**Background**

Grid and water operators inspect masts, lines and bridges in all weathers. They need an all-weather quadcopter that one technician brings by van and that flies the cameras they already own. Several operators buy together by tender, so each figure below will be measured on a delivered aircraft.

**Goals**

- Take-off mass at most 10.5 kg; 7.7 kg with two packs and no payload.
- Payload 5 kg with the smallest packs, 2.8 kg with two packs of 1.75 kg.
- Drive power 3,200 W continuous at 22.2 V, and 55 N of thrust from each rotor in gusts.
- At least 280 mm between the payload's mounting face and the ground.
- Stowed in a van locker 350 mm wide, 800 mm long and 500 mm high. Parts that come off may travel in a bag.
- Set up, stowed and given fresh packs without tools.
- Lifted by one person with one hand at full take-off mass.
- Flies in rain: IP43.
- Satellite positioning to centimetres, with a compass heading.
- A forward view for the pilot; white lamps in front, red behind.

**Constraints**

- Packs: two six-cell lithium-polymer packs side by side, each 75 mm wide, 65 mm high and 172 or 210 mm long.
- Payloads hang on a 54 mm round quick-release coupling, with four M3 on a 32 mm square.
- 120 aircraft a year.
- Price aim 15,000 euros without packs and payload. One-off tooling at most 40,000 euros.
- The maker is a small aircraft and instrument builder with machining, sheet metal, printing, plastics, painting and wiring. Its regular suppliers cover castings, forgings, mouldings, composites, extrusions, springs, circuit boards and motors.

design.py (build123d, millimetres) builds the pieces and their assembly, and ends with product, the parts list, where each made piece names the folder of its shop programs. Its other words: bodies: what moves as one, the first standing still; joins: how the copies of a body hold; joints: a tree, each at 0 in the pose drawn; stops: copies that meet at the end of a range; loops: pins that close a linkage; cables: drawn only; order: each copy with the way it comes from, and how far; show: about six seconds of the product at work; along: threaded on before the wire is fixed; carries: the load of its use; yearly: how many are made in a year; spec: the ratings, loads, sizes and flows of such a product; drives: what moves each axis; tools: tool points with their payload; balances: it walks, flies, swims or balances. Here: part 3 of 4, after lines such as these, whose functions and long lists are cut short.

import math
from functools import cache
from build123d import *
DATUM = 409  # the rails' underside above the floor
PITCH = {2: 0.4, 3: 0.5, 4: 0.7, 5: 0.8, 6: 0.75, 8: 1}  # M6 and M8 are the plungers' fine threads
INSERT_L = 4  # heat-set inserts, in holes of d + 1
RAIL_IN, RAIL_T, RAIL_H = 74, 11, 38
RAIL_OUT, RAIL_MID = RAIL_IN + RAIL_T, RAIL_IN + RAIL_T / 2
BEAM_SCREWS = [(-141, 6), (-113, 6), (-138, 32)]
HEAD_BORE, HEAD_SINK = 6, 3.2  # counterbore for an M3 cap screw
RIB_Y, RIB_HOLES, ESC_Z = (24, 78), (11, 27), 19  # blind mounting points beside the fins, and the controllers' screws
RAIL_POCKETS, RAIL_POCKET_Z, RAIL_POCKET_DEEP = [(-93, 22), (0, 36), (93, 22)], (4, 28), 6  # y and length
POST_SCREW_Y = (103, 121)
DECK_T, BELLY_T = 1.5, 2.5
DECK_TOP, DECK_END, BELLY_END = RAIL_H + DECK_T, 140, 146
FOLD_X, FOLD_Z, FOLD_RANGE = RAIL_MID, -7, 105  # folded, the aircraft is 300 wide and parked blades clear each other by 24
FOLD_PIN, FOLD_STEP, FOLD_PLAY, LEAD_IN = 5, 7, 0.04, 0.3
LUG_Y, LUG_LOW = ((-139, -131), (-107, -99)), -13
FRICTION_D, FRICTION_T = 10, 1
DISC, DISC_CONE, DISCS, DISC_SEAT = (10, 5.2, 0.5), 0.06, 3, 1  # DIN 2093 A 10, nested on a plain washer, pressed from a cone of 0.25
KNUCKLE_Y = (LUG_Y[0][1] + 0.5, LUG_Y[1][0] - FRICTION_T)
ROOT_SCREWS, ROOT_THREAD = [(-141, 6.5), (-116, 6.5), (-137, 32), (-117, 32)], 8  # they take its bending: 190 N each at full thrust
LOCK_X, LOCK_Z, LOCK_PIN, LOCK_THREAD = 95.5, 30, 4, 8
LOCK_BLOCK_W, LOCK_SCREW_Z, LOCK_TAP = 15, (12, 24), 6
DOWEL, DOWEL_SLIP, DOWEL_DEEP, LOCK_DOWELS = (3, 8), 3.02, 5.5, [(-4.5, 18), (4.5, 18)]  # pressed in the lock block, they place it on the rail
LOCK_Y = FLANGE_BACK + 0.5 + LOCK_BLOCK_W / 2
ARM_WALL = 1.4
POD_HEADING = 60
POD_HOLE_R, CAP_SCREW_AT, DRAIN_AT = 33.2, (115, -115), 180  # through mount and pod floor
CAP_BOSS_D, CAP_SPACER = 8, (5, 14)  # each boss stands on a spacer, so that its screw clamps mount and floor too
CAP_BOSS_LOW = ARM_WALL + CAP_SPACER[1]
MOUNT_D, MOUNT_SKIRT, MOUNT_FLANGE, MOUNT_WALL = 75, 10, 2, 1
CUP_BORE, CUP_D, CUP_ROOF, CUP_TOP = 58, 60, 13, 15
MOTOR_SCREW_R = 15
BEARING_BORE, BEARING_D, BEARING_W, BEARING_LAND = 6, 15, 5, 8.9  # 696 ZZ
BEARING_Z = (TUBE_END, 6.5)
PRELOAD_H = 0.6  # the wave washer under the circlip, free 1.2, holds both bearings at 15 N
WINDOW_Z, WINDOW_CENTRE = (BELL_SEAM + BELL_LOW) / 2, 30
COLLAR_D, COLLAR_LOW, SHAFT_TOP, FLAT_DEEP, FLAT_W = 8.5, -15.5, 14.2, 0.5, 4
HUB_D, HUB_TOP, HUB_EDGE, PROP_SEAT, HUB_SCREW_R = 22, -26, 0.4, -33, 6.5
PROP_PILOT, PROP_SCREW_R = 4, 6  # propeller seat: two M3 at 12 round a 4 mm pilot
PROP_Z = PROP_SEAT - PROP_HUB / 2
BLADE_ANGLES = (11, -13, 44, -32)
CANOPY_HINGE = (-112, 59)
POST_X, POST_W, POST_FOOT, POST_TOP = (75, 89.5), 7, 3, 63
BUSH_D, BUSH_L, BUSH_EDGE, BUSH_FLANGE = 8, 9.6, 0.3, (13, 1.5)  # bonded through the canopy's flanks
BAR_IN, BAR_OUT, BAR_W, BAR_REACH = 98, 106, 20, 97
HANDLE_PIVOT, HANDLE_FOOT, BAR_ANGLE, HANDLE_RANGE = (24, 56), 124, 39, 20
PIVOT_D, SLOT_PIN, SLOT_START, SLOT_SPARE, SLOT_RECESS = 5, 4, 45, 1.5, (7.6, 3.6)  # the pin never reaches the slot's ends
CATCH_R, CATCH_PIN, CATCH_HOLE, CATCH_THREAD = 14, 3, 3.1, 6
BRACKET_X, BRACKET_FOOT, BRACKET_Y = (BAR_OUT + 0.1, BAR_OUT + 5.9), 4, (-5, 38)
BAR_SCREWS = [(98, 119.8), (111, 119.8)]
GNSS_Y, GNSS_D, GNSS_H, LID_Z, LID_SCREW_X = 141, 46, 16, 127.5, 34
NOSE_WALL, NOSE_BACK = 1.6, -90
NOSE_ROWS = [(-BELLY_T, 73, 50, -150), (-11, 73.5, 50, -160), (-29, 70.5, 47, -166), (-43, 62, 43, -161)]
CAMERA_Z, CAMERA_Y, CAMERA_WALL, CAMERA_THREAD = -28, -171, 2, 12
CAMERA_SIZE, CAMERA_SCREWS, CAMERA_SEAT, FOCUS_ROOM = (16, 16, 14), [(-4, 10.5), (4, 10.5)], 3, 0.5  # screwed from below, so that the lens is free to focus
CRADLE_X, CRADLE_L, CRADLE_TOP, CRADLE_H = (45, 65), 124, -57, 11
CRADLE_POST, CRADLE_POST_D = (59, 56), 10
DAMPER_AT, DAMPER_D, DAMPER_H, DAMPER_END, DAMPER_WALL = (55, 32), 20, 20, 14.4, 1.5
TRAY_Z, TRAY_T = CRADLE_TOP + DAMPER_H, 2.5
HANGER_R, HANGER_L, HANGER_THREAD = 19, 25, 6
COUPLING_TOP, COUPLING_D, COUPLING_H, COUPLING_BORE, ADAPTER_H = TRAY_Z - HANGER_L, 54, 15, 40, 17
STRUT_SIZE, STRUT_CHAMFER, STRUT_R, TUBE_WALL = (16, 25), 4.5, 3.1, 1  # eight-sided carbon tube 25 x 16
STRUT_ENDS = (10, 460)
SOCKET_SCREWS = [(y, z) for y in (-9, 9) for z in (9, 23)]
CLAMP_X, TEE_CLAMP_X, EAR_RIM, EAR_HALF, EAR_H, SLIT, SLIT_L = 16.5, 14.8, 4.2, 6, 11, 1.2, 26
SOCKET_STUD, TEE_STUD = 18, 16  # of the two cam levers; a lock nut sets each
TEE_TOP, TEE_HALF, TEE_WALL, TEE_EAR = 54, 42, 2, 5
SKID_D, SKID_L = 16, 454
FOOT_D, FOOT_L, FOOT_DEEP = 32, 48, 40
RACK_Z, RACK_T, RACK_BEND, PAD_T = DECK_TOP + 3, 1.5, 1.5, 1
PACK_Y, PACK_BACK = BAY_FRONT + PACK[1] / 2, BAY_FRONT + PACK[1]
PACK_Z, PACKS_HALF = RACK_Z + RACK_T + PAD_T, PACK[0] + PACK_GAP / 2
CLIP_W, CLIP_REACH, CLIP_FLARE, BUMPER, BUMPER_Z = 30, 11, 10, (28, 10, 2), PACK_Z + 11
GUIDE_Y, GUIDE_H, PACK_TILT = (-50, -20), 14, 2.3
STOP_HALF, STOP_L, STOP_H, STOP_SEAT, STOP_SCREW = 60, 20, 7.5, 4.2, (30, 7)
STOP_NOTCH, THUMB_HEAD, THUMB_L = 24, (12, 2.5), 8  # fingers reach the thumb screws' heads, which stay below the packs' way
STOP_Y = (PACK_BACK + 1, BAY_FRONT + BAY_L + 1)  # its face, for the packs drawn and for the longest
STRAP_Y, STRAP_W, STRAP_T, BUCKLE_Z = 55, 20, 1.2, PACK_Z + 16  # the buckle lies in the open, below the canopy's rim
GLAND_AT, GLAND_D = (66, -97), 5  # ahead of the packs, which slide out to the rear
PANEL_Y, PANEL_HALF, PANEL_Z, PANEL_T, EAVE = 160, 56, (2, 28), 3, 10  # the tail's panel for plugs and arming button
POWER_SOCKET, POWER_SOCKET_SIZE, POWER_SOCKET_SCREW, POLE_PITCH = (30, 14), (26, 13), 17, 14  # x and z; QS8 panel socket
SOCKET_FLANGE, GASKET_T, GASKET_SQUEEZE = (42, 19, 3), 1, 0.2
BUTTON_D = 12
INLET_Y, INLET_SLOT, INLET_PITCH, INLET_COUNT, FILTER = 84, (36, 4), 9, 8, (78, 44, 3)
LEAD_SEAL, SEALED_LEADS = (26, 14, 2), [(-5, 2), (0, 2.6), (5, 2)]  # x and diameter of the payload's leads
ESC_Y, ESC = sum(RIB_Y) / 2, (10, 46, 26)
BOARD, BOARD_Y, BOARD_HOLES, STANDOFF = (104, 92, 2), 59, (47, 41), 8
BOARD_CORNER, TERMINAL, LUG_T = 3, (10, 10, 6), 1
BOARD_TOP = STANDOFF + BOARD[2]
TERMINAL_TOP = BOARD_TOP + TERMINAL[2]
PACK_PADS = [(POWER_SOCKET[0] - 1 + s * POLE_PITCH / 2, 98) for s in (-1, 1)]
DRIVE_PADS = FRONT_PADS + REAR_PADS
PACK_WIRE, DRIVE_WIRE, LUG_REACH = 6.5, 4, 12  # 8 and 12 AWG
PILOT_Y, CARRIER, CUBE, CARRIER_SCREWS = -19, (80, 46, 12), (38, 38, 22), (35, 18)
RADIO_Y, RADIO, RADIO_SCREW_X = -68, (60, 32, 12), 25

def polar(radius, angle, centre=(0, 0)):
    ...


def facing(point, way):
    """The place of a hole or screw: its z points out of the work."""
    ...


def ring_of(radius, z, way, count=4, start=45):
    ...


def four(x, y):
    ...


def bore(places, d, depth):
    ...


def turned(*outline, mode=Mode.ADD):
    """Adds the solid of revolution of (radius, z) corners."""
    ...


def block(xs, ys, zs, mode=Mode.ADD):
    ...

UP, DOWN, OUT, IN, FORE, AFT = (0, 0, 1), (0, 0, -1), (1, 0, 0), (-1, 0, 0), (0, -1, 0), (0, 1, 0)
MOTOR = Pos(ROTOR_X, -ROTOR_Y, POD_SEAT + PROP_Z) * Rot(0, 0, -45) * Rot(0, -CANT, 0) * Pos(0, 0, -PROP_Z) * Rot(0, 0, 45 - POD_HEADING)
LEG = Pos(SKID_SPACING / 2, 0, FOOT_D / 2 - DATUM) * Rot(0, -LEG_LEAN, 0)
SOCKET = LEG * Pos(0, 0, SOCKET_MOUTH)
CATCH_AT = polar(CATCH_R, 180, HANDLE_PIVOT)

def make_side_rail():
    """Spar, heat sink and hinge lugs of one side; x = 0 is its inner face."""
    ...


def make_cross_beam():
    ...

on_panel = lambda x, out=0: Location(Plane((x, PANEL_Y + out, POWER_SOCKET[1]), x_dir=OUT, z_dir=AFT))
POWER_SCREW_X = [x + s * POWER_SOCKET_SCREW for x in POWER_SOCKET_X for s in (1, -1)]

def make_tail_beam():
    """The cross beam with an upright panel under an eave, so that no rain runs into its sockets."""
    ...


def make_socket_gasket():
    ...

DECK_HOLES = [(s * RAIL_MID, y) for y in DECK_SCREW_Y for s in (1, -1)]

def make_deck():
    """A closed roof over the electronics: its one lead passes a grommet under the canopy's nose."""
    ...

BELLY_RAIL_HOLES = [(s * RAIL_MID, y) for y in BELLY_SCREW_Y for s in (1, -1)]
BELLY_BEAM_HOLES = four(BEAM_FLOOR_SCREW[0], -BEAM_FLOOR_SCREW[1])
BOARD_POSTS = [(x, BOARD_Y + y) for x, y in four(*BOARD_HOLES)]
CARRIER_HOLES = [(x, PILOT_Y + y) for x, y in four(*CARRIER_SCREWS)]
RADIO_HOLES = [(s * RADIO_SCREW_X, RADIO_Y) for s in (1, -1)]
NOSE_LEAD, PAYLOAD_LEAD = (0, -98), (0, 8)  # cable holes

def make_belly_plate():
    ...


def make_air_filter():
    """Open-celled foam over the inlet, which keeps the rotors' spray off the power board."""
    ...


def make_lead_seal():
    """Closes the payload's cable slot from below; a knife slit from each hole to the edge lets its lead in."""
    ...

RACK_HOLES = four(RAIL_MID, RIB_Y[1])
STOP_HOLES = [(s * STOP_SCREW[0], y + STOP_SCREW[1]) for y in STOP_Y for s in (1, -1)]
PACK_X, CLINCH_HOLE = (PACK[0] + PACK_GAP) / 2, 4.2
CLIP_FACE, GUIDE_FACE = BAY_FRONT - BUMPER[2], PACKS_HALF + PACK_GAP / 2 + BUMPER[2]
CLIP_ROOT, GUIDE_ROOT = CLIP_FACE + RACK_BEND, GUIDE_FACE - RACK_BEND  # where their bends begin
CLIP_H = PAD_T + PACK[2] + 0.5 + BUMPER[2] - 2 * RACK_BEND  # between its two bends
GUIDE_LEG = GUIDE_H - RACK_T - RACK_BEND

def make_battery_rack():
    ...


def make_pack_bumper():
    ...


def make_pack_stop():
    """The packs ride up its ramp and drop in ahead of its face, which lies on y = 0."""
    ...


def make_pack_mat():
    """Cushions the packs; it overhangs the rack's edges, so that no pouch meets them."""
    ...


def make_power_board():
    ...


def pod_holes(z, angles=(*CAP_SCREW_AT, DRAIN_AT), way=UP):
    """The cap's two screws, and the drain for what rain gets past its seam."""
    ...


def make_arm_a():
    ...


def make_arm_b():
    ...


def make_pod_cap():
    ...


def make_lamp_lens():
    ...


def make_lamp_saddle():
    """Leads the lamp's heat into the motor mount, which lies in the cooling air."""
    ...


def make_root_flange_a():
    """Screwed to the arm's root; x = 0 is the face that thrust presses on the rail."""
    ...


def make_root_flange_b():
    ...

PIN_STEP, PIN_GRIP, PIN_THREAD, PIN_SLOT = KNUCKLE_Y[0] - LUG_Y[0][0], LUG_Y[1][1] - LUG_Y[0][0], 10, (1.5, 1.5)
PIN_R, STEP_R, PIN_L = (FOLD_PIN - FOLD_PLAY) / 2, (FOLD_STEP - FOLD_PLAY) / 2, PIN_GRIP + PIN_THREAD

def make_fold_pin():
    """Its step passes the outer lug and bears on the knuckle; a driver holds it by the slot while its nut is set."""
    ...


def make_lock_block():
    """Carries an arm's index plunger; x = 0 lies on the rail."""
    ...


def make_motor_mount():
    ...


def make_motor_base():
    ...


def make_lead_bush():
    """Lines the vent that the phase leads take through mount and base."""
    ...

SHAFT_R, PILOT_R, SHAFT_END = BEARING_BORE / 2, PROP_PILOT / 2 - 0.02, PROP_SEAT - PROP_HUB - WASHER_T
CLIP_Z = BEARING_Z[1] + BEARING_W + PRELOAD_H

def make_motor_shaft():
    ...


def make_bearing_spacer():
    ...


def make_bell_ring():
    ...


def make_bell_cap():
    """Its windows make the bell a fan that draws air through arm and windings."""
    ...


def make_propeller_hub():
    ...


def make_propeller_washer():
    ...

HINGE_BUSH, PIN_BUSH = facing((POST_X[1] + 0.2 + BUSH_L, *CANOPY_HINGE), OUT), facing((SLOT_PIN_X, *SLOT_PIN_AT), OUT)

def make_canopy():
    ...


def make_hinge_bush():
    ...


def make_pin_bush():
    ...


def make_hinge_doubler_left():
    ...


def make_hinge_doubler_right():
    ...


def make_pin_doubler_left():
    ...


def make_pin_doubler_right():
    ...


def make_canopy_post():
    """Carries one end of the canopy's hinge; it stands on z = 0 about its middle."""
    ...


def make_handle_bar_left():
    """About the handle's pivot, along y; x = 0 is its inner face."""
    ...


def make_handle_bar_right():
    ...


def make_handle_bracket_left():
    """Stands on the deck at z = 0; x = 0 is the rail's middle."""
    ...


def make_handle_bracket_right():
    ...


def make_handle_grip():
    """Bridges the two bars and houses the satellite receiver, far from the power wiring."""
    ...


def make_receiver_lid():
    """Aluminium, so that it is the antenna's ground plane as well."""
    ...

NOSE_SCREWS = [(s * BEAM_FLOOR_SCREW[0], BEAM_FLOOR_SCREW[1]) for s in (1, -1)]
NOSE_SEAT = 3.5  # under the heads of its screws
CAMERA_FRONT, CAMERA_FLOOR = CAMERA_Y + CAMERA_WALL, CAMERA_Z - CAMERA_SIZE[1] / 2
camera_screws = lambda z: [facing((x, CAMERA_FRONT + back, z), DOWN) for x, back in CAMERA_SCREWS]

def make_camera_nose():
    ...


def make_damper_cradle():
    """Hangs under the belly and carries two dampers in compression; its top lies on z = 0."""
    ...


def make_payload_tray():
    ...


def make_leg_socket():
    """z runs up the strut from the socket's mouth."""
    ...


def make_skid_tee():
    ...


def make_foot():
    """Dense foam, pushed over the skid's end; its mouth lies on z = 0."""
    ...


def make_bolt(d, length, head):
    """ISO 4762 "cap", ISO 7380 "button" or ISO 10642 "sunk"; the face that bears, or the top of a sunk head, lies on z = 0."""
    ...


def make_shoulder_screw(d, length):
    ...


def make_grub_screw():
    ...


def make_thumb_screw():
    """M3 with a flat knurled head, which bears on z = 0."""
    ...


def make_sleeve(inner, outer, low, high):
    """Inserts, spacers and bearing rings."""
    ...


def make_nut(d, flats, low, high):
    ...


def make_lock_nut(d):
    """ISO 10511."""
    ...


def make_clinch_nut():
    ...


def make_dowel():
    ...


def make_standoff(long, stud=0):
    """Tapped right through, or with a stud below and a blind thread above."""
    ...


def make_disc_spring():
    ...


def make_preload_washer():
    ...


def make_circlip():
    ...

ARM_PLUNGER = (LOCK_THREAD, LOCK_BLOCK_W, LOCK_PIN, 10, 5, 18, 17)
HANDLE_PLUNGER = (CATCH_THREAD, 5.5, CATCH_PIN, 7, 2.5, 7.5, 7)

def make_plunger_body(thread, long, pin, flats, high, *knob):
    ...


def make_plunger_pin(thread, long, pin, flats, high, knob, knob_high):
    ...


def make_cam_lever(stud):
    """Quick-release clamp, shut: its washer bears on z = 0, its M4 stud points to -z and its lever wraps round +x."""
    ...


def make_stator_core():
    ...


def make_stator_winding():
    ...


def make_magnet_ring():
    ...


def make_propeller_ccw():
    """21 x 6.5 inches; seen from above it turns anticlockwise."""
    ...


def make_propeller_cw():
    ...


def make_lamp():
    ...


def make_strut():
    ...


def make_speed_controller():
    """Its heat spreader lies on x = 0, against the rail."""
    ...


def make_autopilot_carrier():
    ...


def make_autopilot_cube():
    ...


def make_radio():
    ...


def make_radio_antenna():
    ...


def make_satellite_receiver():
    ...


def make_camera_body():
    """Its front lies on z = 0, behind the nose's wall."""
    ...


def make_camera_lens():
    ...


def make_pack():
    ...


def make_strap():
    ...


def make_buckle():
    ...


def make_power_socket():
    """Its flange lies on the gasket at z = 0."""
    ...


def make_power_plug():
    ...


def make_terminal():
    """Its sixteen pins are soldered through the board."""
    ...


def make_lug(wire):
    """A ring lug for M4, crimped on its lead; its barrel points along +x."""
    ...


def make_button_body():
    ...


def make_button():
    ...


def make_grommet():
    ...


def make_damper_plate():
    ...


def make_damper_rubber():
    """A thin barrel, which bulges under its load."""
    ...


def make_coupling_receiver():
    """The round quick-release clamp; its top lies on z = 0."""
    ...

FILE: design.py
def make_coupling_lever():
    r = COUPLING_D / 2
    with BuildPart() as lever:
        with BuildSketch(Plane.XY.offset(-5)):
            SlotArc(Edge.make_circle(r + 2, start_angle=115, end_angle=180), 3)
            with Locations((-r - 4.5, -4)):
                Rectangle(7, 5, align=(Align.CENTER, Align.MIN))
        extrude(amount=-8)
    return lever.part


COUPLING_PINS = [facing((*polar(COUPLING_D / 2 + 1, a), -9), (*polar(1, a), 0)) for a in (-128, -45)]


def make_coupling_pin():
    with BuildPart() as pin:
        turned((0, -4), (2.6, -4), (2.6, -1), (2, -0.4), (1, -0.4), (1, -2), (0, -2))
    return pin.part


def make_coupling_adapter():
    """The payload's half of the coupling, with four M3 on a 32 mm square; its shoulder lies on z = 0."""
    r = COUPLING_D / 2 - 0.5
    with BuildPart() as adapter:
        turned((17, 8.5), (COUPLING_BORE / 2 - 0.5, 8.5), (COUPLING_BORE / 2, 8), (COUPLING_BORE / 2, 0), (r - 1, 0), (r - 1, -1.5), (r, -1.5), (r, 0.6 - ADAPTER_H), (r - 0.6, -ADAPTER_H), (17, -ADAPTER_H))
        block((-r - 3.5, -r + 2), (-4, 4), (-2, -5.5))  # safety catch
        bore([facing((x, y, -ADAPTER_H), DOWN) for x, y in four(16, 16)], 3, 8)
    return adapter.part


# ================================================================ Where the copies lie
AIRFRAME, HALF_TURN = Pos(0, 0, DATUM), Rot(0, 0, 180)
CORNERS = ["front left", "front right", "rear right", "rear left"]
SIDES = ["left", "right"]


def reflected(place):
    """The place of a piece on the other side; the piece is symmetric about its own XZ plane."""
    plane = Plane(place)
    flip = lambda v: (-v.X, v.Y, v.Z)
    return Location(Plane(flip(plane.origin), x_dir=flip(plane.x_dir), z_dir=flip(plane.z_dir)))


def once(*places):
    return [AIRFRAME * p for p in places]


def turned_twice(*places):
    return [AIRFRAME * turn * p for turn in (Pos(), HALF_TURN) for p in places]


def each_side(*places):
    return once(*places, *map(reflected, places))


def each_corner(*places):
    return turned_twice(*places, *map(reflected, places))


MOTORS = each_corner(MOTOR)
ROTORS = [m * Rot(0, 0, blade - heading) for m, blade, heading in zip(MOTORS, BLADE_ANGLES, (-POD_HEADING, POD_HEADING) * 2)]
in_pods = lambda *places: [m * p for m in MOTORS for p in places]
on_rotors = lambda *places: [r * p for r in ROTORS for p in places]
on_top = lambda holes, z: once(*[facing((x, y, z), UP) for x, y in holes])
from_below = lambda holes, z: once(*[facing((x, y, z), DOWN) for x, y in holes])
DAMPERS = four(*DAMPER_AT)
HANGERS = [polar(HANGER_R, a) for a in (45, 135, 225, 315)]
clamp_seat = lambda x, ear, z: Location(Plane((x, -ear, z), x_dir=OUT, z_dir=FORE))
clamp_nut = lambda x, ear, z: Location(Plane((x, ear, z), x_dir=UP, z_dir=AFT))
on_fold_pin = lambda along: Location(Plane((FOLD_X, LUG_Y[0][0] + along, FOLD_Z), x_dir=OUT, z_dir=AFT))
on_terminals = lambda pads, z, turn=0: each_side(*[Pos(x, y, z) * Rot(0, 0, turn) for x, y in pads])
DISC_LOW = PIN_GRIP + DISC_SEAT
CLIP_BEND = Pos(PACK_X, CLIP_ROOT, RACK_Z + RACK_T + RACK_BEND + CLIP_H)

AT = {
    "Side rail": turned_twice(Pos(RAIL_IN, 0, 0)),
    "Cross beam": once(Pos()),
    "Tail beam": once(Pos()),
    "Beam insert": each_corner(*[facing((RAIL_IN, y, z), OUT) for y, z in BEAM_SCREWS]),
    "Beam screw": each_corner(*[facing((RAIL_OUT - HEAD_SINK, y, z), OUT) for y, z in BEAM_SCREWS]),

    "Floor insert": from_below(BELLY_BEAM_HOLES, 0),
    "Belly plate": once(Pos(0, 0, -BELLY_T)),
    "Belly screw": from_below(BELLY_RAIL_HOLES, -BELLY_T),
    "Tail screw": from_below(BELLY_BEAM_HOLES[2:], -BELLY_T),
    "Air filter": once(Pos(0, INLET_Y, 0)),
    "Lead seal": once(Pos(*PAYLOAD_LEAD, -BELLY_T - LEAD_SEAL[2])),
    "Deck": once(Pos(0, 0, RAIL_H)),
    "Deck screw": on_top([(x, y) for x, y in DECK_HOLES if y in (-RIB_Y[0], *POST_SCREW_Y)], DECK_TOP),
    "Speed controller": each_corner(Pos(RAIL_IN, -ESC_Y, ESC_Z)),
    "Controller screw": each_corner(*[facing((RAIL_IN - 2, -y, ESC_Z), IN) for y in RIB_Y]),
    "Board standoff": on_top(BOARD_POSTS, 0),
    "Standoff screw": from_below(BOARD_POSTS, -BELLY_T),
    "Power board": once(Pos(0, BOARD_Y, STANDOFF)),
    "Board screw": on_top(BOARD_POSTS, BOARD_TOP),
    "Terminal": on_terminals(PACK_PADS + DRIVE_PADS, BOARD_TOP),
    "Pack lug": on_terminals(PACK_PADS, TERMINAL_TOP, 90),
    "Drive lug": on_terminals(DRIVE_PADS, TERMINAL_TOP, -90),
    "Terminal screw": on_terminals(PACK_PADS + DRIVE_PADS, TERMINAL_TOP + LUG_T),
    "Autopilot carrier": once(Pos(0, PILOT_Y, 0)),
    "Autopilot cube": once(Pos(0, PILOT_Y, CARRIER[2])),
    "Radio": once(Pos(0, RADIO_Y, 0)),
    "Avionics screw": from_below(CARRIER_HOLES + RADIO_HOLES, -BELLY_T),
    "Socket insert": once(*map(on_panel, POWER_SCREW_X)),
    "Socket gasket": each_side(on_panel(POWER_SOCKET[0])),
    "Power socket": each_side(on_panel(POWER_SOCKET[0], GASKET_T - GASKET_SQUEEZE)),
    "Power socket screw": once(*[on_panel(x, GASKET_T - GASKET_SQUEEZE + SOCKET_FLANGE[2]) for x in POWER_SCREW_X]),
    "Arming switch": once(on_panel(0)),
    "Arming switch nut": once(on_panel(0, -PANEL_T) * Rot(0, 0, 30)),
    "Grommet": once(Pos(*GLAND_AT, RAIL_H)),
    "Rack spacer": on_top(RACK_HOLES, DECK_TOP),
    "Battery rack": once(Pos(0, 0, RACK_Z)),
    "Rack screw": on_top(RACK_HOLES, RACK_Z + RACK_T),
    "Pack mat": once(Pos(0, 0, RACK_Z + RACK_T)),
    "Pack bumper": each_side(Pos(PACK_X, CLIP_FACE, BUMPER_Z) * Rot(-90, 0, 0), CLIP_BEND * Rot(CLIP_FLARE, 0, 0) * Pos(0, CLIP_REACH / 2, RACK_BEND) * Rot(180, 0, 0),
                             Plane((GUIDE_FACE, sum(GUIDE_Y) / 2, RACK_Z + GUIDE_H - GUIDE_LEG / 2), x_dir=AFT, z_dir=IN).location),
    "Stop nut": from_below(STOP_HOLES, RACK_Z),
    "Pack stop": once(Pos(0, STOP_Y[0], RACK_Z + RACK_T)),
    "Stop screw": on_top(STOP_HOLES[:2], RACK_Z + RACK_T + STOP_SEAT),
    "Battery pack": each_side(Pos(PACK_X, PACK_Y, PACK_Z)),
    "Battery strap": once(Pos(0, STRAP_Y, RACK_Z)),
    "Strap buckle": once(HALF_TURN * Pos(PACKS_HALF + STRAP_T, -STRAP_Y, BUCKLE_Z)),
    "Arm": turned_twice(Pos()),
    "Root flange A": turned_twice(Pos(RAIL_OUT, 0, 0)),
    "Root flange B": turned_twice(Pos(-RAIL_OUT, 0, 0)),
    "Root screw": each_corner(*[facing((RAIL_OUT, y, z), IN) for y, z in ROOT_SCREWS]),
    "Fold pin": each_corner(on_fold_pin(0)),
    "Friction washer": each_corner(on_fold_pin(KNUCKLE_Y[1] - LUG_Y[0][0])),
    "Fold washer": each_corner(on_fold_pin(PIN_GRIP)),
    "Disc spring": each_corner(*[on_fold_pin(DISC_LOW + k * DISC[2]) for k in range(DISCS)]),
    "Fold nut": each_corner(on_fold_pin(DISC_LOW + DISCS * DISC[2] + DISC_CONE)),
    "Lock block": each_corner(Pos(RAIL_OUT, LOCK_Y, 0)),
    "Lock dowel": each_corner(*[facing((RAIL_OUT - DOWEL[1] / 2, LOCK_Y + y, z), OUT) for y, z in LOCK_DOWELS]),
    "Lock block screw": each_corner(*[facing((RAIL_IN + RAIL_POCKET_DEEP, LOCK_Y, z), IN) for z in LOCK_SCREW_Z]),
    "Arm lock": each_corner(facing((LOCK_X, LOCK_Y + LOCK_BLOCK_W / 2, LOCK_Z), AFT)),
    "Motor": MOTORS,
    "Motor screw": in_pods(*ring_of(MOTOR_SCREW_R, CUP_TOP, 1)),
    "Cap spacer": in_pods(*pod_holes(ARM_WALL, CAP_SCREW_AT)),
    "Cap insert": in_pods(*pod_holes(CAP_BOSS_LOW, CAP_SCREW_AT, DOWN)),
    "Cap screw": in_pods(*pod_holes(-MOUNT_FLANGE, CAP_SCREW_AT, DOWN)),
    "Bearing": in_pods(*[Pos(0, 0, z) for z in BEARING_Z]),
    "Rotor": ROTORS,
    "Bearing spacer": on_rotors(Pos(0, 0, BEARING_Z[0] + BEARING_W)),
    "Preload washer": on_rotors(Pos(0, 0, CLIP_Z - PRELOAD_H)),
    "Shaft circlip": on_rotors(Pos(0, 0, CLIP_Z + 0.05)),
    "Bell grub screw": on_rotors(facing((SHAFT_R - FLAT_DEEP + 6, 0, WINDOW_Z), OUT)),
    "Hub screw": on_rotors(*ring_of(HUB_SCREW_R, PROP_SEAT + HEAD_SINK, -1, 2, 90)),
    "Propeller": on_rotors(Pos(0, 0, PROP_Z)),
    "Propeller washer": on_rotors(Pos(0, 0, SHAFT_END)),
    "Propeller screw": on_rotors(*ring_of(PROP_SCREW_R, SHAFT_END, -1, 2, 0)),
    "Canopy post": each_side(Pos(sum(POST_X) / 2, CANOPY_HINGE[0], DECK_TOP)),
    "Post screw": each_side(*[facing((RAIL_MID, -y, DECK_TOP + POST_FOOT), UP) for y in POST_SCREW_Y]),
    "Canopy hinge screw": each_side(facing((POST_X[1], *CANOPY_HINGE), OUT)),
    "Hinge bush": each_side(HINGE_BUSH),
    "Canopy pin": each_side(PIN_BUSH),
    "Handle bracket": once(*[Pos(s * RAIL_MID, 0, DECK_TOP) for s in (1, -1)]),
    "Bracket screw": each_side(*[facing((RAIL_MID, y, DECK_TOP + BRACKET_FOOT), UP) for y in (0, RIB_Y[0])]),
    "Handle bar": once(*[Pos(s * BAR_IN, *HANDLE_PIVOT) * Rot(BAR_ANGLE, 0, 0) for s in (1, -1)]),
    "Handle pivot screw": each_side(facing((BAR_OUT, *HANDLE_PIVOT), OUT)),
    "Handle catch": each_side(facing((BRACKET_X[1], *CATCH_AT), OUT)),
    "Grip insert": each_side(*[facing((BAR_IN, y, z), OUT) for y, z in BAR_SCREWS]),
    "Grip screw": each_side(*[facing((BAR_OUT, y, z), OUT) for y, z in BAR_SCREWS]),
    "Lid insert": each_side(facing((LID_SCREW_X, GNSS_Y, LID_Z), DOWN)),
    "Receiver lid": once(Pos(0, GNSS_Y, LID_Z - RACK_T)),
    "Lid screw": each_side(facing((LID_SCREW_X, GNSS_Y, LID_Z - RACK_T), DOWN)),
    "Satellite receiver": once(Pos(0, GNSS_Y, LID_Z)),
    "Nose screw": from_below(NOSE_SCREWS, -BELLY_T - NOSE_SEAT),
    "Camera body": once(Pos(0, CAMERA_FRONT, CAMERA_Z) * Rot(90, 0, 0)),
    "Camera screw": once(*camera_screws(CAMERA_FLOOR - CAMERA_SEAT)),
    "Camera lens": once(facing((0, CAMERA_Y - FOCUS_ROOM, CAMERA_Z), FORE)),
    "Radio antenna": once(Pos(0, -106, NOSE_ROWS[-1][0] + NOSE_WALL)),
    "Damper cradle": turned_twice(Pos(0, 0, CRADLE_TOP)),
    "Cradle insert": on_top(four(*CRADLE_POST), -BELLY_T),
    "Cradle screw": on_top(four(*CRADLE_POST), 0),
    "Damper": on_top(DAMPERS, CRADLE_TOP),
    "Damper top plate": from_below(DAMPERS, TRAY_Z),
    "Damper foot screw": from_below(DAMPERS, CRADLE_TOP - 4.5),
    "Damper top screw": on_top(DAMPERS, TRAY_Z + TRAY_T),
    "Payload tray": once(Pos(0, 0, TRAY_Z)),
    "Hanger": on_top(HANGERS, COUPLING_TOP),
    "Hanger screw": on_top(HANGERS, TRAY_Z + TRAY_T),
    "Coupling receiver": once(Pos(0, 0, COUPLING_TOP)),
    "Coupling pin": once(*[Pos(0, 0, COUPLING_TOP) * p for p in COUPLING_PINS]),
    "Coupling adapter": once(Pos(0, 0, COUPLING_TOP - COUPLING_H)),
    "Leg socket": turned_twice(SOCKET),
    "Socket screw": turned_twice(*[facing((RAIL_IN + RAIL_POCKET_DEEP, y, z), IN) for y, z in SOCKET_SCREWS]),
    "Socket clamp": turned_twice(SOCKET * clamp_seat(CLAMP_X, EAR_HALF, EAR_H / 2)),
    "Socket clamp nut": turned_twice(SOCKET * clamp_nut(CLAMP_X, EAR_HALF, EAR_H / 2)),
    "Strut": turned_twice(LEG * Pos(0, 0, STRUT_ENDS[0])),
    "Skid tee": turned_twice(LEG),
    "Tee clamp": turned_twice(LEG * clamp_seat(TEE_CLAMP_X, TEE_EAR, TEE_TOP - EAR_H / 2)),
    "Tee clamp nut": turned_twice(LEG * clamp_nut(TEE_CLAMP_X, TEE_EAR, TEE_TOP - EAR_H / 2)),
    "Skid": turned_twice(LEG * facing((0, 0, 0), AFT)),
    "Foot": turned_twice(*[LEG * facing((0, s * (SKID_L / 2 - FOOT_DEEP), 0), (0, s, 0)) for s in (-1, 1)]),
}

# name: thread, length, head. Every screw goes in with threadlocker; the propellers' and the pack stop's have a nylon patch instead.
SCREWS = {
    "Beam screw": (3, 12, "cap"), "Belly screw": (3, 8, "button"), "Tail screw": (3, 6, "button"), "Deck screw": (3, 6, "button"),
    "Controller screw": (3, 8, "button"), "Standoff screw": (3, 6, "button"), "Board screw": (3, 6, "button"), "Avionics screw": (3, 6, "button"),
    "Power socket screw": (3, 8, "button"), "Rack screw": (3, 10, "button"), "Lock block screw": (3, 10, "cap"),
    "Motor screw": (3, 6, "cap"), "Hub screw": (3, 10, "cap"), "Propeller screw": (3, 12, "cap"), "Post screw": (3, 10, "button"),
    "Bracket screw": (3, 10, "button"), "Grip screw": (3, 12, "sunk"), "Lid screw": (3, 6, "button"), "Nose screw": (3, 10, "cap"),
    "Cradle screw": (3, 8, "button"), "Damper foot screw": (4, 8, "button"), "Damper top screw": (4, 6, "button"), "Hanger screw": (3, 6, "button"),
    "Socket screw": (4, 12, "cap"), "Cap screw": (3, 25, "cap"), "Root screw": (3, 10, "sunk"), "Terminal screw": (4, 6, "button"),
    "Camera screw": (2, 6, "cap"),
}
STANDARDS = {"cap": "ISO4762", "button": "ISO7380", "sunk": "ISO10642"}

if __name__ == "__main__":
    bolt = cache(make_bolt)
    copies = lambda where, piece: [place * piece for place in AT[where]]
    screws = lambda name: copies(name, bolt(*SCREWS[name]))
    insert = make_sleeve(3, 4, -INSERT_L, 0)
    lens, lamp, damper_plate = make_lamp_lens(), make_lamp(), make_damper_plate()
    assembly = Compound(children=[
        *copies("Side rail", make_side_rail()),  # Side rail
        *copies("Cross beam", make_cross_beam()),  # Cross beam
        *copies("Tail beam", make_tail_beam()),  # Tail beam
        *copies("Beam insert", insert),  # Beam insert
        *screws("Beam screw"),  # Beam screw
        *copies("Floor insert", insert),  # Floor insert
        *copies("Belly plate", make_belly_plate()),  # Belly plate
        *screws("Belly screw"),  # Belly screw
        *screws("Tail screw"),  # Tail screw
        *copies("Air filter", make_air_filter()),  # Air filter
        *copies("Lead seal", make_lead_seal()),  # Lead seal
        *copies("Deck", make_deck()),  # Deck
        *screws("Deck screw"),  # Deck screw
        *copies("Speed controller", make_speed_controller()),  # Speed controller
        *screws("Controller screw"),  # Controller screw
        *copies("Board standoff", make_standoff(STANDOFF)),  # Board standoff
        *screws("Standoff screw"),  # Standoff screw
        *copies("Power board", make_power_board()),  # Power board
        *screws("Board screw"),  # Board screw
        *copies("Terminal", make_terminal()),  # Terminal
        *copies("Pack lug", make_lug(PACK_WIRE)),  # Pack lug
        *copies("Drive lug", make_lug(DRIVE_WIRE)),  # Drive lug
        *screws("Terminal screw"),  # Terminal screw
        *copies("Autopilot carrier", make_autopilot_carrier()),  # Autopilot carrier
        *copies("Autopilot cube", make_autopilot_cube()),  # Autopilot cube
        *copies("Radio", make_radio()),  # Radio
        *screws("Avionics screw"),  # Avionics screw
        *copies("Socket insert", insert),  # Socket insert
        *copies("Socket gasket", make_socket_gasket()),  # Socket gasket
        *copies("Power socket", make_power_socket()),  # Power socket
        *copies("Power socket", make_power_plug()),  # Power plug
        *screws("Power socket screw"),  # Power socket screw
        *copies("Arming switch", make_button_body()),  # Arming switch
        *copies("Arming switch", make_button()),  # Arming button
        *copies("Arming switch nut", make_nut(BUTTON_D + 0.08, 14, -3, 0)),  # Arming switch nut
        *copies("Grommet", make_grommet()),  # Grommet
        *copies("Rack spacer", make_sleeve(3.2, 6, 0, RACK_Z - DECK_TOP)),  # Rack spacer
        *copies("Battery rack", make_battery_rack()),  # Battery rack
        *screws("Rack screw"),  # Rack screw
        *copies("Pack mat", make_pack_mat()),  # Pack mat
        *copies("Pack bumper", make_pack_bumper()),  # Pack bumper
        *copies("Stop nut", make_clinch_nut()),  # Stop nut
        *copies("Pack stop", make_pack_stop()),  # Pack stop
        *copies("Stop screw", make_thumb_screw()),  # Stop screw
        *copies("Battery pack", make_pack()),  # Battery pack
        *copies("Battery strap", make_strap()),  # Battery strap
        *copies("Strap buckle", make_buckle()),  # Strap buckle
        *copies("Arm", make_arm_a()),  # Arm A
        *copies("Arm", make_arm_b()),  # Arm B
        *copies("Root flange A", make_root_flange_a()),  # Root flange A
        *copies("Root flange B", make_root_flange_b()),  # Root flange B
        *screws("Root screw"),  # Root screw
        *copies("Fold pin", make_fold_pin()),  # Fold pin
        *copies("Friction washer", make_sleeve(FOLD_PIN + 0.2, FRICTION_D, 0, FRICTION_T)),  # Friction washer
        *copies("Fold washer", make_sleeve(5.3, DISC[0], 0, DISC_SEAT)),  # Fold washer
        *copies("Disc spring", make_disc_spring()),  # Disc spring
        *copies("Fold nut", make_lock_nut(FOLD_PIN)),  # Fold nut
        *copies("Lock block", make_lock_block()),  # Lock block
        *copies("Lock dowel", make_dowel()),  # Lock dowel
        *screws("Lock block screw"),  # Lock block screw
        *copies("Arm lock", make_plunger_body(*ARM_PLUNGER)),  # Arm lock body
        *copies("Arm lock", make_plunger_pin(*ARM_PLUNGER)),  # Arm lock pin
        *copies("Motor", make_pod_cap()),  # Pod cap
        *copies("Cap spacer", make_sleeve(3.2, CAP_SPACER[0], 0, CAP_SPACER[1])),  # Cap spacer
        *copies("Cap insert", insert),  # Cap insert
        *screws("Cap screw"),  # Cap screw
        *[place * lamp for place in MOTORS[:2]],  # White lamp
        *[place * lamp for place in MOTORS[2:]],  # Red lamp
        *[place * lens for place in MOTORS[:2]],  # Front lens
        *[place * lens for place in MOTORS[2:]],  # Rear lens
        *copies("Motor", make_lamp_saddle()),  # Lamp saddle
        *copies("Motor", make_motor_mount()),  # Motor mount
        *copies("Motor", make_motor_base()),  # Motor base
        *screws("Motor screw"),  # Motor screw
        *copies("Motor", make_lead_bush()),  # Lead bush
        *copies("Motor", make_stator_core()),  # Stator core
        *copies("Motor", make_stator_winding()),  # Stator winding
        *copies("Bearing", make_sleeve(BEARING_LAND + 0.2, BEARING_D, 0, BEARING_W)),  # Bearing outer ring
        *copies("Bearing", make_sleeve(BEARING_BORE, BEARING_LAND, 0, BEARING_W)),  # Bearing inner ring
        *copies("Rotor", make_motor_shaft()),  # Motor shaft
        *copies("Bearing spacer", make_bearing_spacer()),  # Bearing spacer
        *copies("Preload washer", make_preload_washer()),  # Preload washer
        *copies("Shaft circlip", make_circlip()),  # Shaft circlip
        *copies("Rotor", make_bell_ring()),  # Bell ring
        *copies("Rotor", make_magnet_ring()),  # Magnet ring
        *copies("Rotor", make_bell_cap()),  # Bell cap
        *copies("Bell grub screw", make_grub_screw()),  # Bell grub screw
        *copies("Rotor", make_propeller_hub()),  # Propeller hub
        *screws("Hub screw"),  # Hub screw
        *[place * make_propeller_cw() for place in AT["Propeller"][0::2]],  # Propeller CW
        *[place * make_propeller_ccw() for place in AT["Propeller"][1::2]],  # Propeller CCW
        *copies("Propeller washer", make_propeller_washer()),  # Propeller washer
        *screws("Propeller screw"),  # Propeller screw
        AIRFRAME * make_canopy(),  # Canopy-1
        AIRFRAME * make_hinge_doubler_left(),  # Left hinge doubler-1
        AIRFRAME * make_hinge_doubler_right(),  # Right hinge doubler-1
        AIRFRAME * make_pin_doubler_left(),  # Left pin doubler-1
        AIRFRAME * make_pin_doubler_right(),  # Right pin doubler-1
        *copies("Hinge bush", make_hinge_bush()),  # Hinge bush
        *copies("Canopy pin", make_pin_bush()),  # Pin bush
        *copies("Canopy pin", make_shoulder_screw(SLOT_PIN, 6)),  # Canopy pin
        *copies("Canopy post", make_canopy_post()),  # Canopy post
        *screws("Post screw"),  # Post screw
        *copies("Canopy hinge screw", make_shoulder_screw(SLOT_PIN, 10)),  # Canopy hinge screw
        AT["Handle bracket"][0] * make_handle_bracket_left(),  # Left handle bracket-1
        AT["Handle bracket"][1] * make_handle_bracket_right(),  # Right handle bracket-1
        *screws("Bracket screw"),  # Bracket screw
        AT["Handle bar"][0] * make_handle_bar_left(),  # Left handle bar-1
        AT["Handle bar"][1] * make_handle_bar_right(),  # Right handle bar-1
        *copies("Handle pivot screw", make_shoulder_screw(PIVOT_D, 6)),  # Handle pivot screw
        *copies("Handle catch", make_plunger_body(*HANDLE_PLUNGER)),  # Handle catch body
        *copies("Handle catch", make_plunger_pin(*HANDLE_PLUNGER)),  # Handle catch pin
        AIRFRAME * make_handle_grip(),  # Handle grip-1
        *copies("Grip insert", insert),  # Grip insert
        *screws("Grip screw"),  # Grip screw
        *copies("Lid insert", insert),  # Lid insert
        *copies("Receiver lid", make_receiver_lid()),  # Receiver lid
        *screws("Lid screw"),  # Lid screw
        *copies("Satellite receiver", make_satellite_receiver()),  # Satellite receiver
        AIRFRAME * make_camera_nose(),  # Camera nose-1
        *screws("Nose screw"),  # Nose screw
        *copies("Camera body", make_camera_body()),  # Camera body
        *screws("Camera screw"),  # Camera screw
        *copies("Camera lens", make_camera_lens()),  # Camera lens
        *copies("Radio antenna", make_radio_antenna()),  # Radio antenna
        *copies("Damper cradle", make_damper_cradle()),  # Damper cradle
        *copies("Cradle insert", insert),  # Cradle insert
        *screws("Cradle screw"),  # Cradle screw
        *copies("Damper", damper_plate),  # Damper foot plate
        *copies("Damper", make_damper_rubber()),  # Damper rubber
        *copies("Damper top plate", damper_plate),  # Damper top plate
        *screws("Damper foot screw"),  # Damper foot screw
        *screws("Damper top screw"),  # Damper top screw
        *copies("Payload tray", make_payload_tray()),  # Payload tray
        *copies("Hanger", make_standoff(HANGER_L, HANGER_THREAD)),  # Hanger
        *screws("Hanger screw"),  # Hanger screw
        *copies("Coupling receiver", make_coupling_receiver()),  # Coupling receiver
        *copies("Coupling receiver", make_coupling_lever()),  # Coupling lever
        *copies("Coupling pin", make_coupling_pin()),  # Coupling pin
        *copies("Coupling adapter", make_coupling_adapter()),  # Coupling adapter
        *copies("Leg socket", make_leg_socket()),  # Leg socket
        *screws("Socket screw"),  # Socket screw
        *copies("Socket clamp", make_cam_lever(SOCKET_STUD)),  # Socket clamp
        *copies("Socket clamp nut", make_lock_nut(4)),  # Socket clamp nut
        *copies("Strut", make_strut()),  # Strut
        *copies("Skid tee", make_skid_tee()),  # Skid tee
        *copies("Tee clamp", make_cam_lever(TEE_STUD)),  # Tee clamp
        *copies("Tee clamp nut", make_lock_nut(4)),  # Tee clamp nut
        *copies("Skid", make_sleeve(SKID_D - 2 * TUBE_WALL, SKID_D, -SKID_L / 2, SKID_L / 2)),  # Skid
        *copies("Foot", make_foot()),  # Foot
    ])


# ================================================================ Product
def named(piece, numbers):
    return [f"{piece}-{n}" for n in numbers]


def every(piece, where=None):
    return named(piece, range(1, len(AT[where or piece]) + 1))


def share(piece, k, count=1):
    """The copies of a piece that belong to corner or side k."""
    return named(piece, range(k * count + 1, (k + 1) * count + 1))


def way_of(place, sign=1):
    return [round(sign * v, 5) for v in Plane(place).z_dir]


def point(x, y, z):
    return [x, y, z + DATUM]


def made(folder, material, finish, **more):
    return {"folder": folder, "material": material, "finish": finish, **more}


def bought(name, material, finish, grams, **more):
    return {"bought": name, "material": material, "finish": finish, "grams": grams, **more}


def thread(d, start, end, male=False, pitch=None):
    return {"male": male, "d": d, "pitch": pitch or PITCH[d], "from": list(start), "to": list(end)}


def tapped(holes, z0, z1, d=3):
    return [thread(d, (x, y, z0), (x, y, z1)) for x, y in holes]


ALU, STRONG_ALU, LAMINATE = "aluminium 6061-T6", "aluminium 7075-T6", "phenolic laminate"
CARBON, BLACK, NYLON, GREY = "#232426 paint", "black anodised", "#1c1d20 plastic", "#383b40 paint"
STATOR = "wound outrunner stator 48 x 14, 18 slots, 380 KV, 22.2 V 800 W"
PILOT = "autopilot cube with triple IMU on its carrier board, 5 V 2.5 W"
SWITCH = "panel push button 12 mm, momentary, flush, sealed IP67, 2 A"
DAMPER = "hollow silicone vibration damper 20 x 20 M4, two tapped holes, 4 N/mm"
COUPLING = "quick-release gimbal coupling 54 mm with lever, contacts and adapter, 10 kg"
CAMERA = "pilot camera 16 x 16 with M12 lens, 12 V 1.5 W"
STRAP = "battery strap 20 mm with buckle"
ARM_LOCK = "index plunger M8x1, pin 4, travel 4, no rest position"
CATCH = "miniature index plunger M6x0.75, pin 3, travel 3, with rest position"
clamp = lambda stud: bought(f"quick-release cam lever with stud M4 x {stud}", "aluminium", "dark grey anodised", 5, threads=[thread(4, (0, 0, -6), (0, 0, -stud), True)])
shoulder = lambda d, length, grams, finish: bought(f"shoulder screw {d} x {length}, M{d - 1}, stainless", "stainless steel", finish, grams, threads=[thread(d - 1, (0, 0, (1 - d) / 2), (0, 0, -d - 3), True)])

PIECES = {
    "Side rail": made("side_rail", ALU, BLACK),
    "Cross beam": made("cross_beam", "PA12", CARBON),
    "Tail beam": made("tail_beam", "PA12", CARBON),
    "Socket gasket": made("socket_gasket", "rubber EPDM", "black rubber"),
    "Air filter": made("air_filter", "foam", "black foam"),
    "Lead seal": made("lead_seal", "rubber EPDM", "black rubber"),
    "Belly plate": made("belly_plate", LAMINATE, NYLON),
    "Deck": made("deck", LAMINATE, NYLON),
    "Power board": made("power_board", "FR4", "green"),
    "Battery rack": made("battery_rack", "aluminium 5052-H32", BLACK),
    "Pack mat": made("pack_mat", "rubber EPDM", "black rubber"),
    "Pack bumper": made("pack_bumper", "rubber EPDM", "black rubber"),
    "Pack stop": made("pack_stop", "PA12", NYLON),
    "Arm A": made("arm_a", "aluminium A356", CARBON),
    "Arm B": made("arm_b", "aluminium A356", CARBON),
    "Root flange A": made("root_flange_a", STRONG_ALU, BLACK),
    "Root flange B": made("root_flange_b", STRONG_ALU, BLACK),
    "Fold pin": made("fold_pin", "alloy steel 42CrMo4", "black zinc steel", threads=[thread(FOLD_PIN, (0, 0, PIN_GRIP), (0, 0, PIN_L), True)]),
    "Lock block": made("lock_block", ALU, BLACK),
    "Pod cap": made("pod_cap", "PA12", "#b4b9be paint"),
    "Front lens": made("lamp_lens", "PETG", "clear"),
    "Rear lens": made("lamp_lens", "PETG", "#c81e1e plastic"),
    "Lamp saddle": made("lamp_saddle", ALU, "plain aluminium"),
    "Motor mount": made("motor_mount", ALU, BLACK),
    "Motor base": made("motor_base", ALU, BLACK),
    "Lead bush": made("lead_bush", "PA12", NYLON),
    "Motor shaft": made("motor_shaft", "stainless steel 303", "stainless steel"),
    "Bearing spacer": made("bearing_spacer", ALU, "plain aluminium"),

    "Bell ring": made("bell_ring", "mild steel S235", "#18181a paint"),
    "Bell cap": made("bell_cap", ALU, "orange anodised"),
    "Propeller hub": made("propeller_hub", ALU, "dark grey anodised"),
    "Propeller washer": made("propeller_washer", ALU, BLACK),
    "Canopy": made("canopy", "ABS", GREY),
    **{f"{side.title()} {bush} doubler": made(f"{bush}_doubler_{side}", "PA12", NYLON) for bush in ("hinge", "pin") for side in SIDES},
    "Hinge bush": made("hinge_bush", ALU, BLACK),
    "Pin bush": made("pin_bush", ALU, BLACK, threads=tapped([(0, 0)], 0, -BUSH_L)),
    "Canopy post": made("canopy_post", ALU, BLACK),
    "Left handle bracket": made("handle_bracket_left", ALU, BLACK),
    "Right handle bracket": made("handle_bracket_right", ALU, BLACK),
    "Left handle bar": made("handle_bar_left", ALU, BLACK),
    "Right handle bar": made("handle_bar_right", ALU, BLACK),
    "Handle grip": made("handle_grip", "PA12", NYLON),
    "Receiver lid": made("receiver_lid", ALU, BLACK),
    "Camera nose": made("camera_nose", "PA12", "#26272b plastic"),
    "Damper cradle": made("damper_cradle", "PA12", NYLON),
    "Payload tray": made("payload_tray", ALU, BLACK),
    "Leg socket": made("leg_socket", ALU, BLACK),
    "Skid tee": made("skid_tee", "PA12", NYLON),
    "Foot": made("foot", "foam", "black foam"),
    **{name: {"bought": f"{STANDARDS[head]} M{d}x{length}", "finish": "blackened steel"} for name, (d, length, head) in SCREWS.items()},
    **{name: {"bought": "INSERT M3x4"} for name in ("Beam insert", "Floor insert", "Cap insert", "Grip insert", "Lid insert", "Cradle insert", "Socket insert")},
    "Bell grub screw": {"bought": "ISO4026 M3x6"},
    "Tee clamp nut": {"bought": "ISO10511 M4"},
    "Socket clamp nut": {"bought": "ISO10511 M4"},
    "Fold nut": {"bought": "ISO7040 M5", "finish": "blackened steel"},
    "Fold washer": {"bought": "ISO7089 M5", "finish": "blackened steel"},
    "Lock dowel": {"bought": "ISO2338 3x8"},
    "Stop nut": {"bought": "CLINCH M3"},
    "Stop screw": bought("flat knurled thumb screw M3 x 8, head 12 x 2.5, stainless, with nylon patch", "stainless steel", "stainless steel", 2.6,
                         threads=[thread(3, (0, 0, -0.75), (0, 0, -THUMB_L), True)]),
    "Friction washer": bought("friction washer 5.2 x 10 x 1, phenolic fabric laminate", LAMINATE, NYLON, 0.08),
    "Disc spring": bought("stainless disc spring DIN 2093 A, 10 x 5.2 x 0.5, 300 N", "stainless spring steel", "blackened steel", 0.22, flexible=True),
    "Preload washer": bought("wave spring washer 6.2 x 8.6 x 0.15, for 6 mm shaft, free height 1.2, 15 N", "stainless spring steel", "stainless steel", 0.04, flexible=True),
    "Bearing outer ring": {"bought": "BEARING 696"},
    "Bearing inner ring": {"bought": "BEARING 696"},
    "Shaft circlip": bought("shaft circlip DIN 471 6 x 0.7, groove 5.7 x 0.8", "spring steel", "blackened spring steel", 0.14, flexible=True),
    "Stator core": bought(STATOR, "electrical steel", "#3f5a4b paint", 82),
    "Stator winding": bought(STATOR, "copper", "copper", 42),
    "Magnet ring": bought("rotor magnet set, 24 poles, N45SH, 52.6 x 15", "neodymium magnet", "nickel", 25),
    "Propeller CW": bought("carbon propeller 21 x 6.5, clockwise", "carbon fibre", "#2c2d30 paint", 42),
    "Propeller CCW": bought("carbon propeller 21 x 6.5, anticlockwise", "carbon fibre", "#2c2d30 paint", 42),
    "White lamp": bought("LED module, white, 12 V 3 W, on aluminium board", "aluminium", "white paint", 2),
    "Red lamp": bought("LED module, red, 12 V 3 W, on aluminium board", "aluminium", "white paint", 2),
    "Speed controller": bought("brushless speed controller 55 A, 6S, coated, with heat spreader", "aluminium", "#a3271e anodised", 32),
    "Board standoff": bought("hexagon standoff M3 x 8, female-female, 5.5 across flats, brass", "brass", "brass", 1.41, threads=[*tapped([(0, 0)], 0, 4), *tapped([(0, 0)], STANDOFF, 4)]),
    "Autopilot carrier": bought(PILOT, "ABS", NYLON, 38, threads=tapped(four(*CARRIER_SCREWS), 0, 6)),
    "Autopilot cube": bought(PILOT, "aluminium", "orange anodised", 35),
    "Radio": bought("encrypted data and video radio, 12 V 5 W", "aluminium", "grey anodised", 35, threads=tapped([(-RADIO_SCREW_X, 0), (RADIO_SCREW_X, 0)], 0, 6)),
    "Radio antenna": bought("adhesive dipole antenna 2.4 GHz", "FR4", NYLON, 2),
    "Satellite receiver": bought("multiband RTK receiver with antenna and compass, CAN, 5 V 1 W", "ABS", "#d8d8d4 plastic", 34),
    "Camera body": bought(CAMERA, "ABS", NYLON, 4, threads=[
        thread(CAMERA_THREAD, (0, 0, 0), (0, 0, -8), pitch=0.5), *[thread(2, (x, -CAMERA_SIZE[1] / 2, -back), (x, 4 - CAMERA_SIZE[1] / 2, -back)) for x, back in CAMERA_SCREWS]]),
    "Camera lens": bought(CAMERA, "glass", "#0c0d12 paint", 4, threads=[thread(CAMERA_THREAD, (0, 0, 0), (0, 0, -8), True, 0.5)]),
    "Power socket": bought("QS8 panel socket, sealed, with two 8 AWG leads, 150 A, 300 A peak", "PA6", NYLON, 24),
    "Power plug": bought("QS8 anti-spark plug on the pack's leads, 150 A, 300 A peak", "PA6", NYLON, 18),
    "Terminal": bought("solder-in power terminal 10 x 10, M4, 16 pins, 130 A", "brass", "tin", 4.8, threads=tapped([(0, 0)], TERMINAL[2], 0.2, 4)),
    "Pack lug": bought("tubular cable lug 10 mm2, M4, 130 A", "copper", "tin", 2.6),
    "Drive lug": bought("tubular cable lug 4 mm2, M4, 60 A", "copper", "tin", 1.1),
    "Arming switch": bought(SWITCH, "stainless steel 304", "stainless steel", 5, threads=[thread(BUTTON_D, (0, 0, 0), (0, 0, -12), True, 0.75)]),
    "Arming button": bought(SWITCH, "stainless steel 304", "stainless steel", 0.8),
    "Arming switch nut": bought(SWITCH, "nickel brass", "nickel", 1.1, threads=[thread(BUTTON_D, (0, 0, 0), (0, 0, -3), pitch=0.75)]),
    "Grommet": bought("rubber grommet for a 5 mm hole, 5 x 3, 1.5 mm panel", "rubber", "black rubber", 0.2, flexible=True),
    "Cap spacer": bought("aluminium round spacer M3 x 14, plain, outside 5", "aluminium", "plain aluminium", 0.44),
    "Rack spacer": bought("aluminium round spacer M3 x 3, plain, outside 6", "aluminium", "plain aluminium", 0.16),
    "Hanger": bought("male-female hexagon standoff M3 x 25 + 6, 5.5 across flats, brass", "brass", "blackened brass", 5.55,
                     threads=[thread(3, (0, 0, -0.75), (0, 0, -HANGER_THREAD), True), *tapped([(0, 0)], HANGER_L, HANGER_L - HANGER_THREAD)]),
    "Battery pack": bought("lithium polymer battery pack 6S 22.2 V 17 Ah, 150 A, with balance lead and thermistor", "lithium polymer", "#33353a plastic", 1750),
    "Battery strap": bought(STRAP, "webbing", "black fabric", 8, flexible=True),
    "Strap buckle": bought(STRAP, "stainless steel", "stainless steel", 3),
    "Arm lock body": bought(ARM_LOCK, "zinc steel", "blackened steel", 6, threads=[thread(LOCK_THREAD, (0, 0, -1), (0, 0, -LOCK_BLOCK_W), True)]),
    "Arm lock pin": bought(ARM_LOCK, "steel pin, blackened, with a pa6 knob", "black", 6),
    "Handle catch body": bought(CATCH, "stainless steel", "blackened steel", 1.5, threads=[thread(CATCH_THREAD, (0, 0, 0), (0, 0, -HANDLE_PLUNGER[1]), True)]),
    "Handle catch pin": bought(CATCH, "stainless steel", "black", 2),
    "Canopy pin": shoulder(SLOT_PIN, 6, 1.7, "stainless steel"),
    "Canopy hinge screw": shoulder(SLOT_PIN, 10, 2.1, "stainless steel"),
    "Handle pivot screw": shoulder(PIVOT_D, 6, 3.4, "blackened steel"),
    "Damper foot plate": bought(DAMPER, "zinc steel", "zinc steel", 2.3, threads=tapped([(0, 0)], 0, 4, 4)),
    "Damper rubber": bought(DAMPER, "silicone, 40 shore a", "black", 1.7, flexible=True),
    "Damper top plate": bought(DAMPER, "zinc steel", "zinc steel", 2.3, threads=tapped([(0, 0)], 0, 4, 4)),
    "Coupling receiver": bought(COUPLING, "aluminium", BLACK, 48, threads=tapped(HANGERS, 0, -HANGER_THREAD - 1)),
    "Coupling lever": bought(COUPLING, "aluminium", BLACK, 3),
    "Coupling pin": bought(COUPLING, "stainless steel", "stainless steel", 0.6),
    "Coupling adapter": bought(COUPLING, "aluminium", BLACK, 40),
    "Socket clamp": clamp(SOCKET_STUD),
    "Tee clamp": clamp(TEE_STUD),
    "Strut": bought("eight-sided carbon fibre tube 25 x 16 x 1, cut to 450, ends ground to size", "carbon fibre", CARBON, 46),
    "Skid": bought("carbon fibre tube 16 x 14, cut to 454", "carbon fibre", CARBON, 33),
}

# the copies that differ from corner to corner
ARMS = ["Arm A-1", "Arm B-1", "Arm A-2", "Arm B-2"]
FLANGES = [name.replace("Arm", "Root flange") for name in ARMS]
PROPELLERS = ["Propeller CW-1", "Propeller CCW-1", "Propeller CW-2", "Propeller CCW-2"]
LAMPS = ["White lamp-1", "White lamp-2", "Red lamp-1", "Red lamp-2"]
LENSES = ["Front lens-1", "Front lens-2", "Rear lens-1", "Rear lens-2"]
BARS, BRACKETS = ["Left handle bar-1", "Right handle bar-1"], ["Left handle bracket-1", "Right handle bracket-1"]
DOUBLERS = [[f"{side.title()} {bush} doubler-1" for bush in ("hinge", "pin")] for side in SIDES]
BEAMS = ["Cross beam-1", "Tail beam-1"]
RAIL_OF = (1, 2, 2, 1)
SIGNS = [(1, 1), (-1, 1), (-1, -1), (1, -1)]  # of x and y, against the front left corner
SPINS = (-1, 1, -1, 1)  # clockwise is negative


def put(copies, way=UP, travel=30, **more):
    return {"put": [copies] if isinstance(copies, str) else list(copies), "from": list(way), "travel": travel, **more}


def driven(piece, numbers=None, where=None, travel=None):
    """Steps that bring screws and inserts in along their own axes, those of one direction together."""
    places, steps = AT[where or piece], {}
    for n in numbers or range(1, len(places) + 1):
        steps.setdefault(tuple(way_of(places[n - 1])), []).append(f"{piece}-{n}")
    return [put(copies, way, travel or (SCREWS[piece][1] + 2 if piece in SCREWS else 8)) for way, copies in steps.items()]


def heat_set(inserts, piece):
    return [[insert, piece, "press"] for insert in inserts]


def of(k, count):
    return range(k * count + 1, (k + 1) * count + 1)


bodies, joins, joints, stops, drives, groups = {"frame": []}, [], [], [], [], []
for k, corner in enumerate(CORNERS):
    n, (sx, sy) = k + 1, SIGNS[k]
    one = lambda *pieces: [f"{piece}-{n}" for piece in pieces]
    arm, flange, rail = ARMS[k], FLANGES[k], f"Side rail-{RAIL_OF[k]}"
    up, down, outward = way_of(MOTORS[k]), way_of(MOTORS[k], -1), list(Plane(MOTORS[k]).x_dir)
    (outer_low, outer_high), (inner_low, inner_high) = share("Bearing outer ring", k, 2), share("Bearing inner ring", k, 2)
    bodies[f"{corner} arm"] = [arm, flange, LAMPS[k], LENSES[k], outer_low, outer_high, *one("Pod cap", "Lamp saddle", "Motor mount", "Motor base", "Lead bush", "Stator core", "Stator winding"),
                               *share("Root screw", k, 4), *share("Motor screw", k, 4), *share("Cap spacer", k, 2), *share("Cap insert", k, 2), *share("Cap screw", k, 2)]
    bodies[f"{corner} rotor"] = [PROPELLERS[k], inner_low, inner_high, *share("Hub screw", k, 2), *share("Propeller screw", k, 2),
                                 *one("Motor shaft", "Bearing spacer", "Preload washer", "Shaft circlip", "Bell ring", "Magnet ring", "Bell cap", "Bell grub screw", "Propeller hub", "Propeller washer")]
    bodies[f"{corner} lock pin"] = one("Arm lock pin")
    joins += [[f"Friction washer-{n}", rail, "glue"], [f"Motor mount-{n}", arm, "glue"], [LAMPS[k], LENSES[k], "glue"], [LENSES[k], arm, "glue"],
              [LAMPS[k], f"Lamp saddle-{n}", "glue"], [*one("Lamp saddle", "Motor mount"), "glue"],  # with heat-conducting epoxy
              [*one("Lead bush", "Motor mount"), "glue"], [*one("Stator core", "Motor base"), "glue"], [*one("Magnet ring", "Bell ring"), "glue"], [*one("Bell ring", "Bell cap"), "glue"],
              *[[ring, f"Motor base-{n}", "press"] for ring in (outer_low, outer_high)], *[[dowel, f"Lock block-{n}", "press"] for dowel in share("Lock dowel", k, 2)],
              *heat_set([*share("Beam insert", k, 3), f"Floor insert-{n}"], BEAMS[k // 2]), *heat_set(share("Cap insert", k, 2), f"Pod cap-{n}"),
              *[[spacer, arm, "glue"] for spacer in share("Cap spacer", k, 2)], *heat_set(one("Cradle insert"), f"Damper cradle-{RAIL_OF[k]}")]
    joints += [
        {"name": f"{corner} rotor", "type": "hinge", "on": f"{corner} arm", "moves": f"{corner} rotor", "at": list(MOTORS[k].position), "axis": up},
        {"name": f"{corner} lock", "type": "slide", "on": "frame", "moves": f"{corner} lock pin", "at": list(AT["Arm lock"][k].position), "axis": [0, sy, 0], "range": [0, LOCK_PIN]},
        # the lock holds the arm spread, and the friction washer at every other angle
        {"name": f"{corner} fold", "type": "hinge", "on": "frame", "moves": f"{corner} arm", "at": point(sx * FOLD_X, sy * sum(KNUCKLE_Y) / 2, FOLD_Z), "axis": [0, sx, 0],
         "range": [0, FOLD_RANGE], "after": {f"{corner} lock": LOCK_PIN, f"{corner} rotor": 90 - BLADE_ANGLES[k]}, "holds_by": [f"Arm lock pin-{n}", flange]},
    ]
    stops += [{"joint": f"{corner} fold", "at": at, "between": [flange, rail]} for at in (0, FOLD_RANGE)]
    # 380 rpm/V gives 0.025 N m/A: 0.9 N m at 36 A (36 N of thrust), 1.38 N m at the controller's 55 A (55 N); 8,400 rpm unloaded
    drives.append({"joint": f"{corner} rotor", "by": one("Stator core", "Magnet ring"), "rated": 0.9, "peak": 1.38, "speed": 8400 * 6, "brake": False})
    groups += [
        {"group": f"{corner} bell", "steps": [put(one("Bell cap")), put(one("Motor shaft"), up, 30), *driven("Bell grub screw", [n], travel=26), put(one("Bell ring"), up, 60), put(one("Magnet ring"), up, 40)]},
        {"group": f"{corner} motor", "steps": [
            put(one("Motor base")), put([outer_low, inner_low], down, 10), put(one("Stator core", "Stator winding"), down, 26), put(f"@{corner} bell", down, 34),
            put(one("Bearing spacer"), up, 26), put([outer_high, inner_high], up, 12), put(one("Preload washer"), up, 8), put(one("Shaft circlip"), up, 8), put(one("Propeller hub"), down, 20), *driven("Hub screw", of(k, 2))]},
        {"group": f"{corner} lock block", "steps": [put(one("Lock block")), put(share("Lock dowel", k, 2), (-sx, 0, 0), 8)]},
        {"group": f"{corner} cap", "steps": [put(one("Pod cap")), *driven("Cap insert", of(k, 2))]},
        {"group": f"{corner} arm", "steps": [
            put(arm), put(flange, (-sx, 0, 0), 20), *driven("Root screw", of(k, 4)),
            *[{"put": [copy], "path": [[-12 * v for v in outward], [40 * v for v in up]]} for copy in (LENSES[k], LAMPS[k])],
            put(one("Motor mount"), down, 20), put(one("Lamp saddle"), up, 40), put(f"@{corner} motor", down, 30), *driven("Motor screw", of(k, 4)),
            put(one("Lead bush"), up, 30), put(share("Cap spacer", k, 2), up, 30), put(f"@{corner} cap", up, 30), *driven("Cap screw", of(k, 2))]},
    ]

bodies |= {
    "handle": [*BARS, "Handle grip-1", "Receiver lid-1", "Satellite receiver-1", *every("Handle pivot screw"), *every("Grip insert"), *every("Grip screw"), *every("Lid insert"), *every("Lid screw")],
    "canopy": ["Canopy-1", *DOUBLERS[0], *DOUBLERS[1], *every("Canopy pin"), *every("Pin bush", "Canopy pin"), *every("Hinge bush")],
    "arming button": ["Arming button-1"],
}
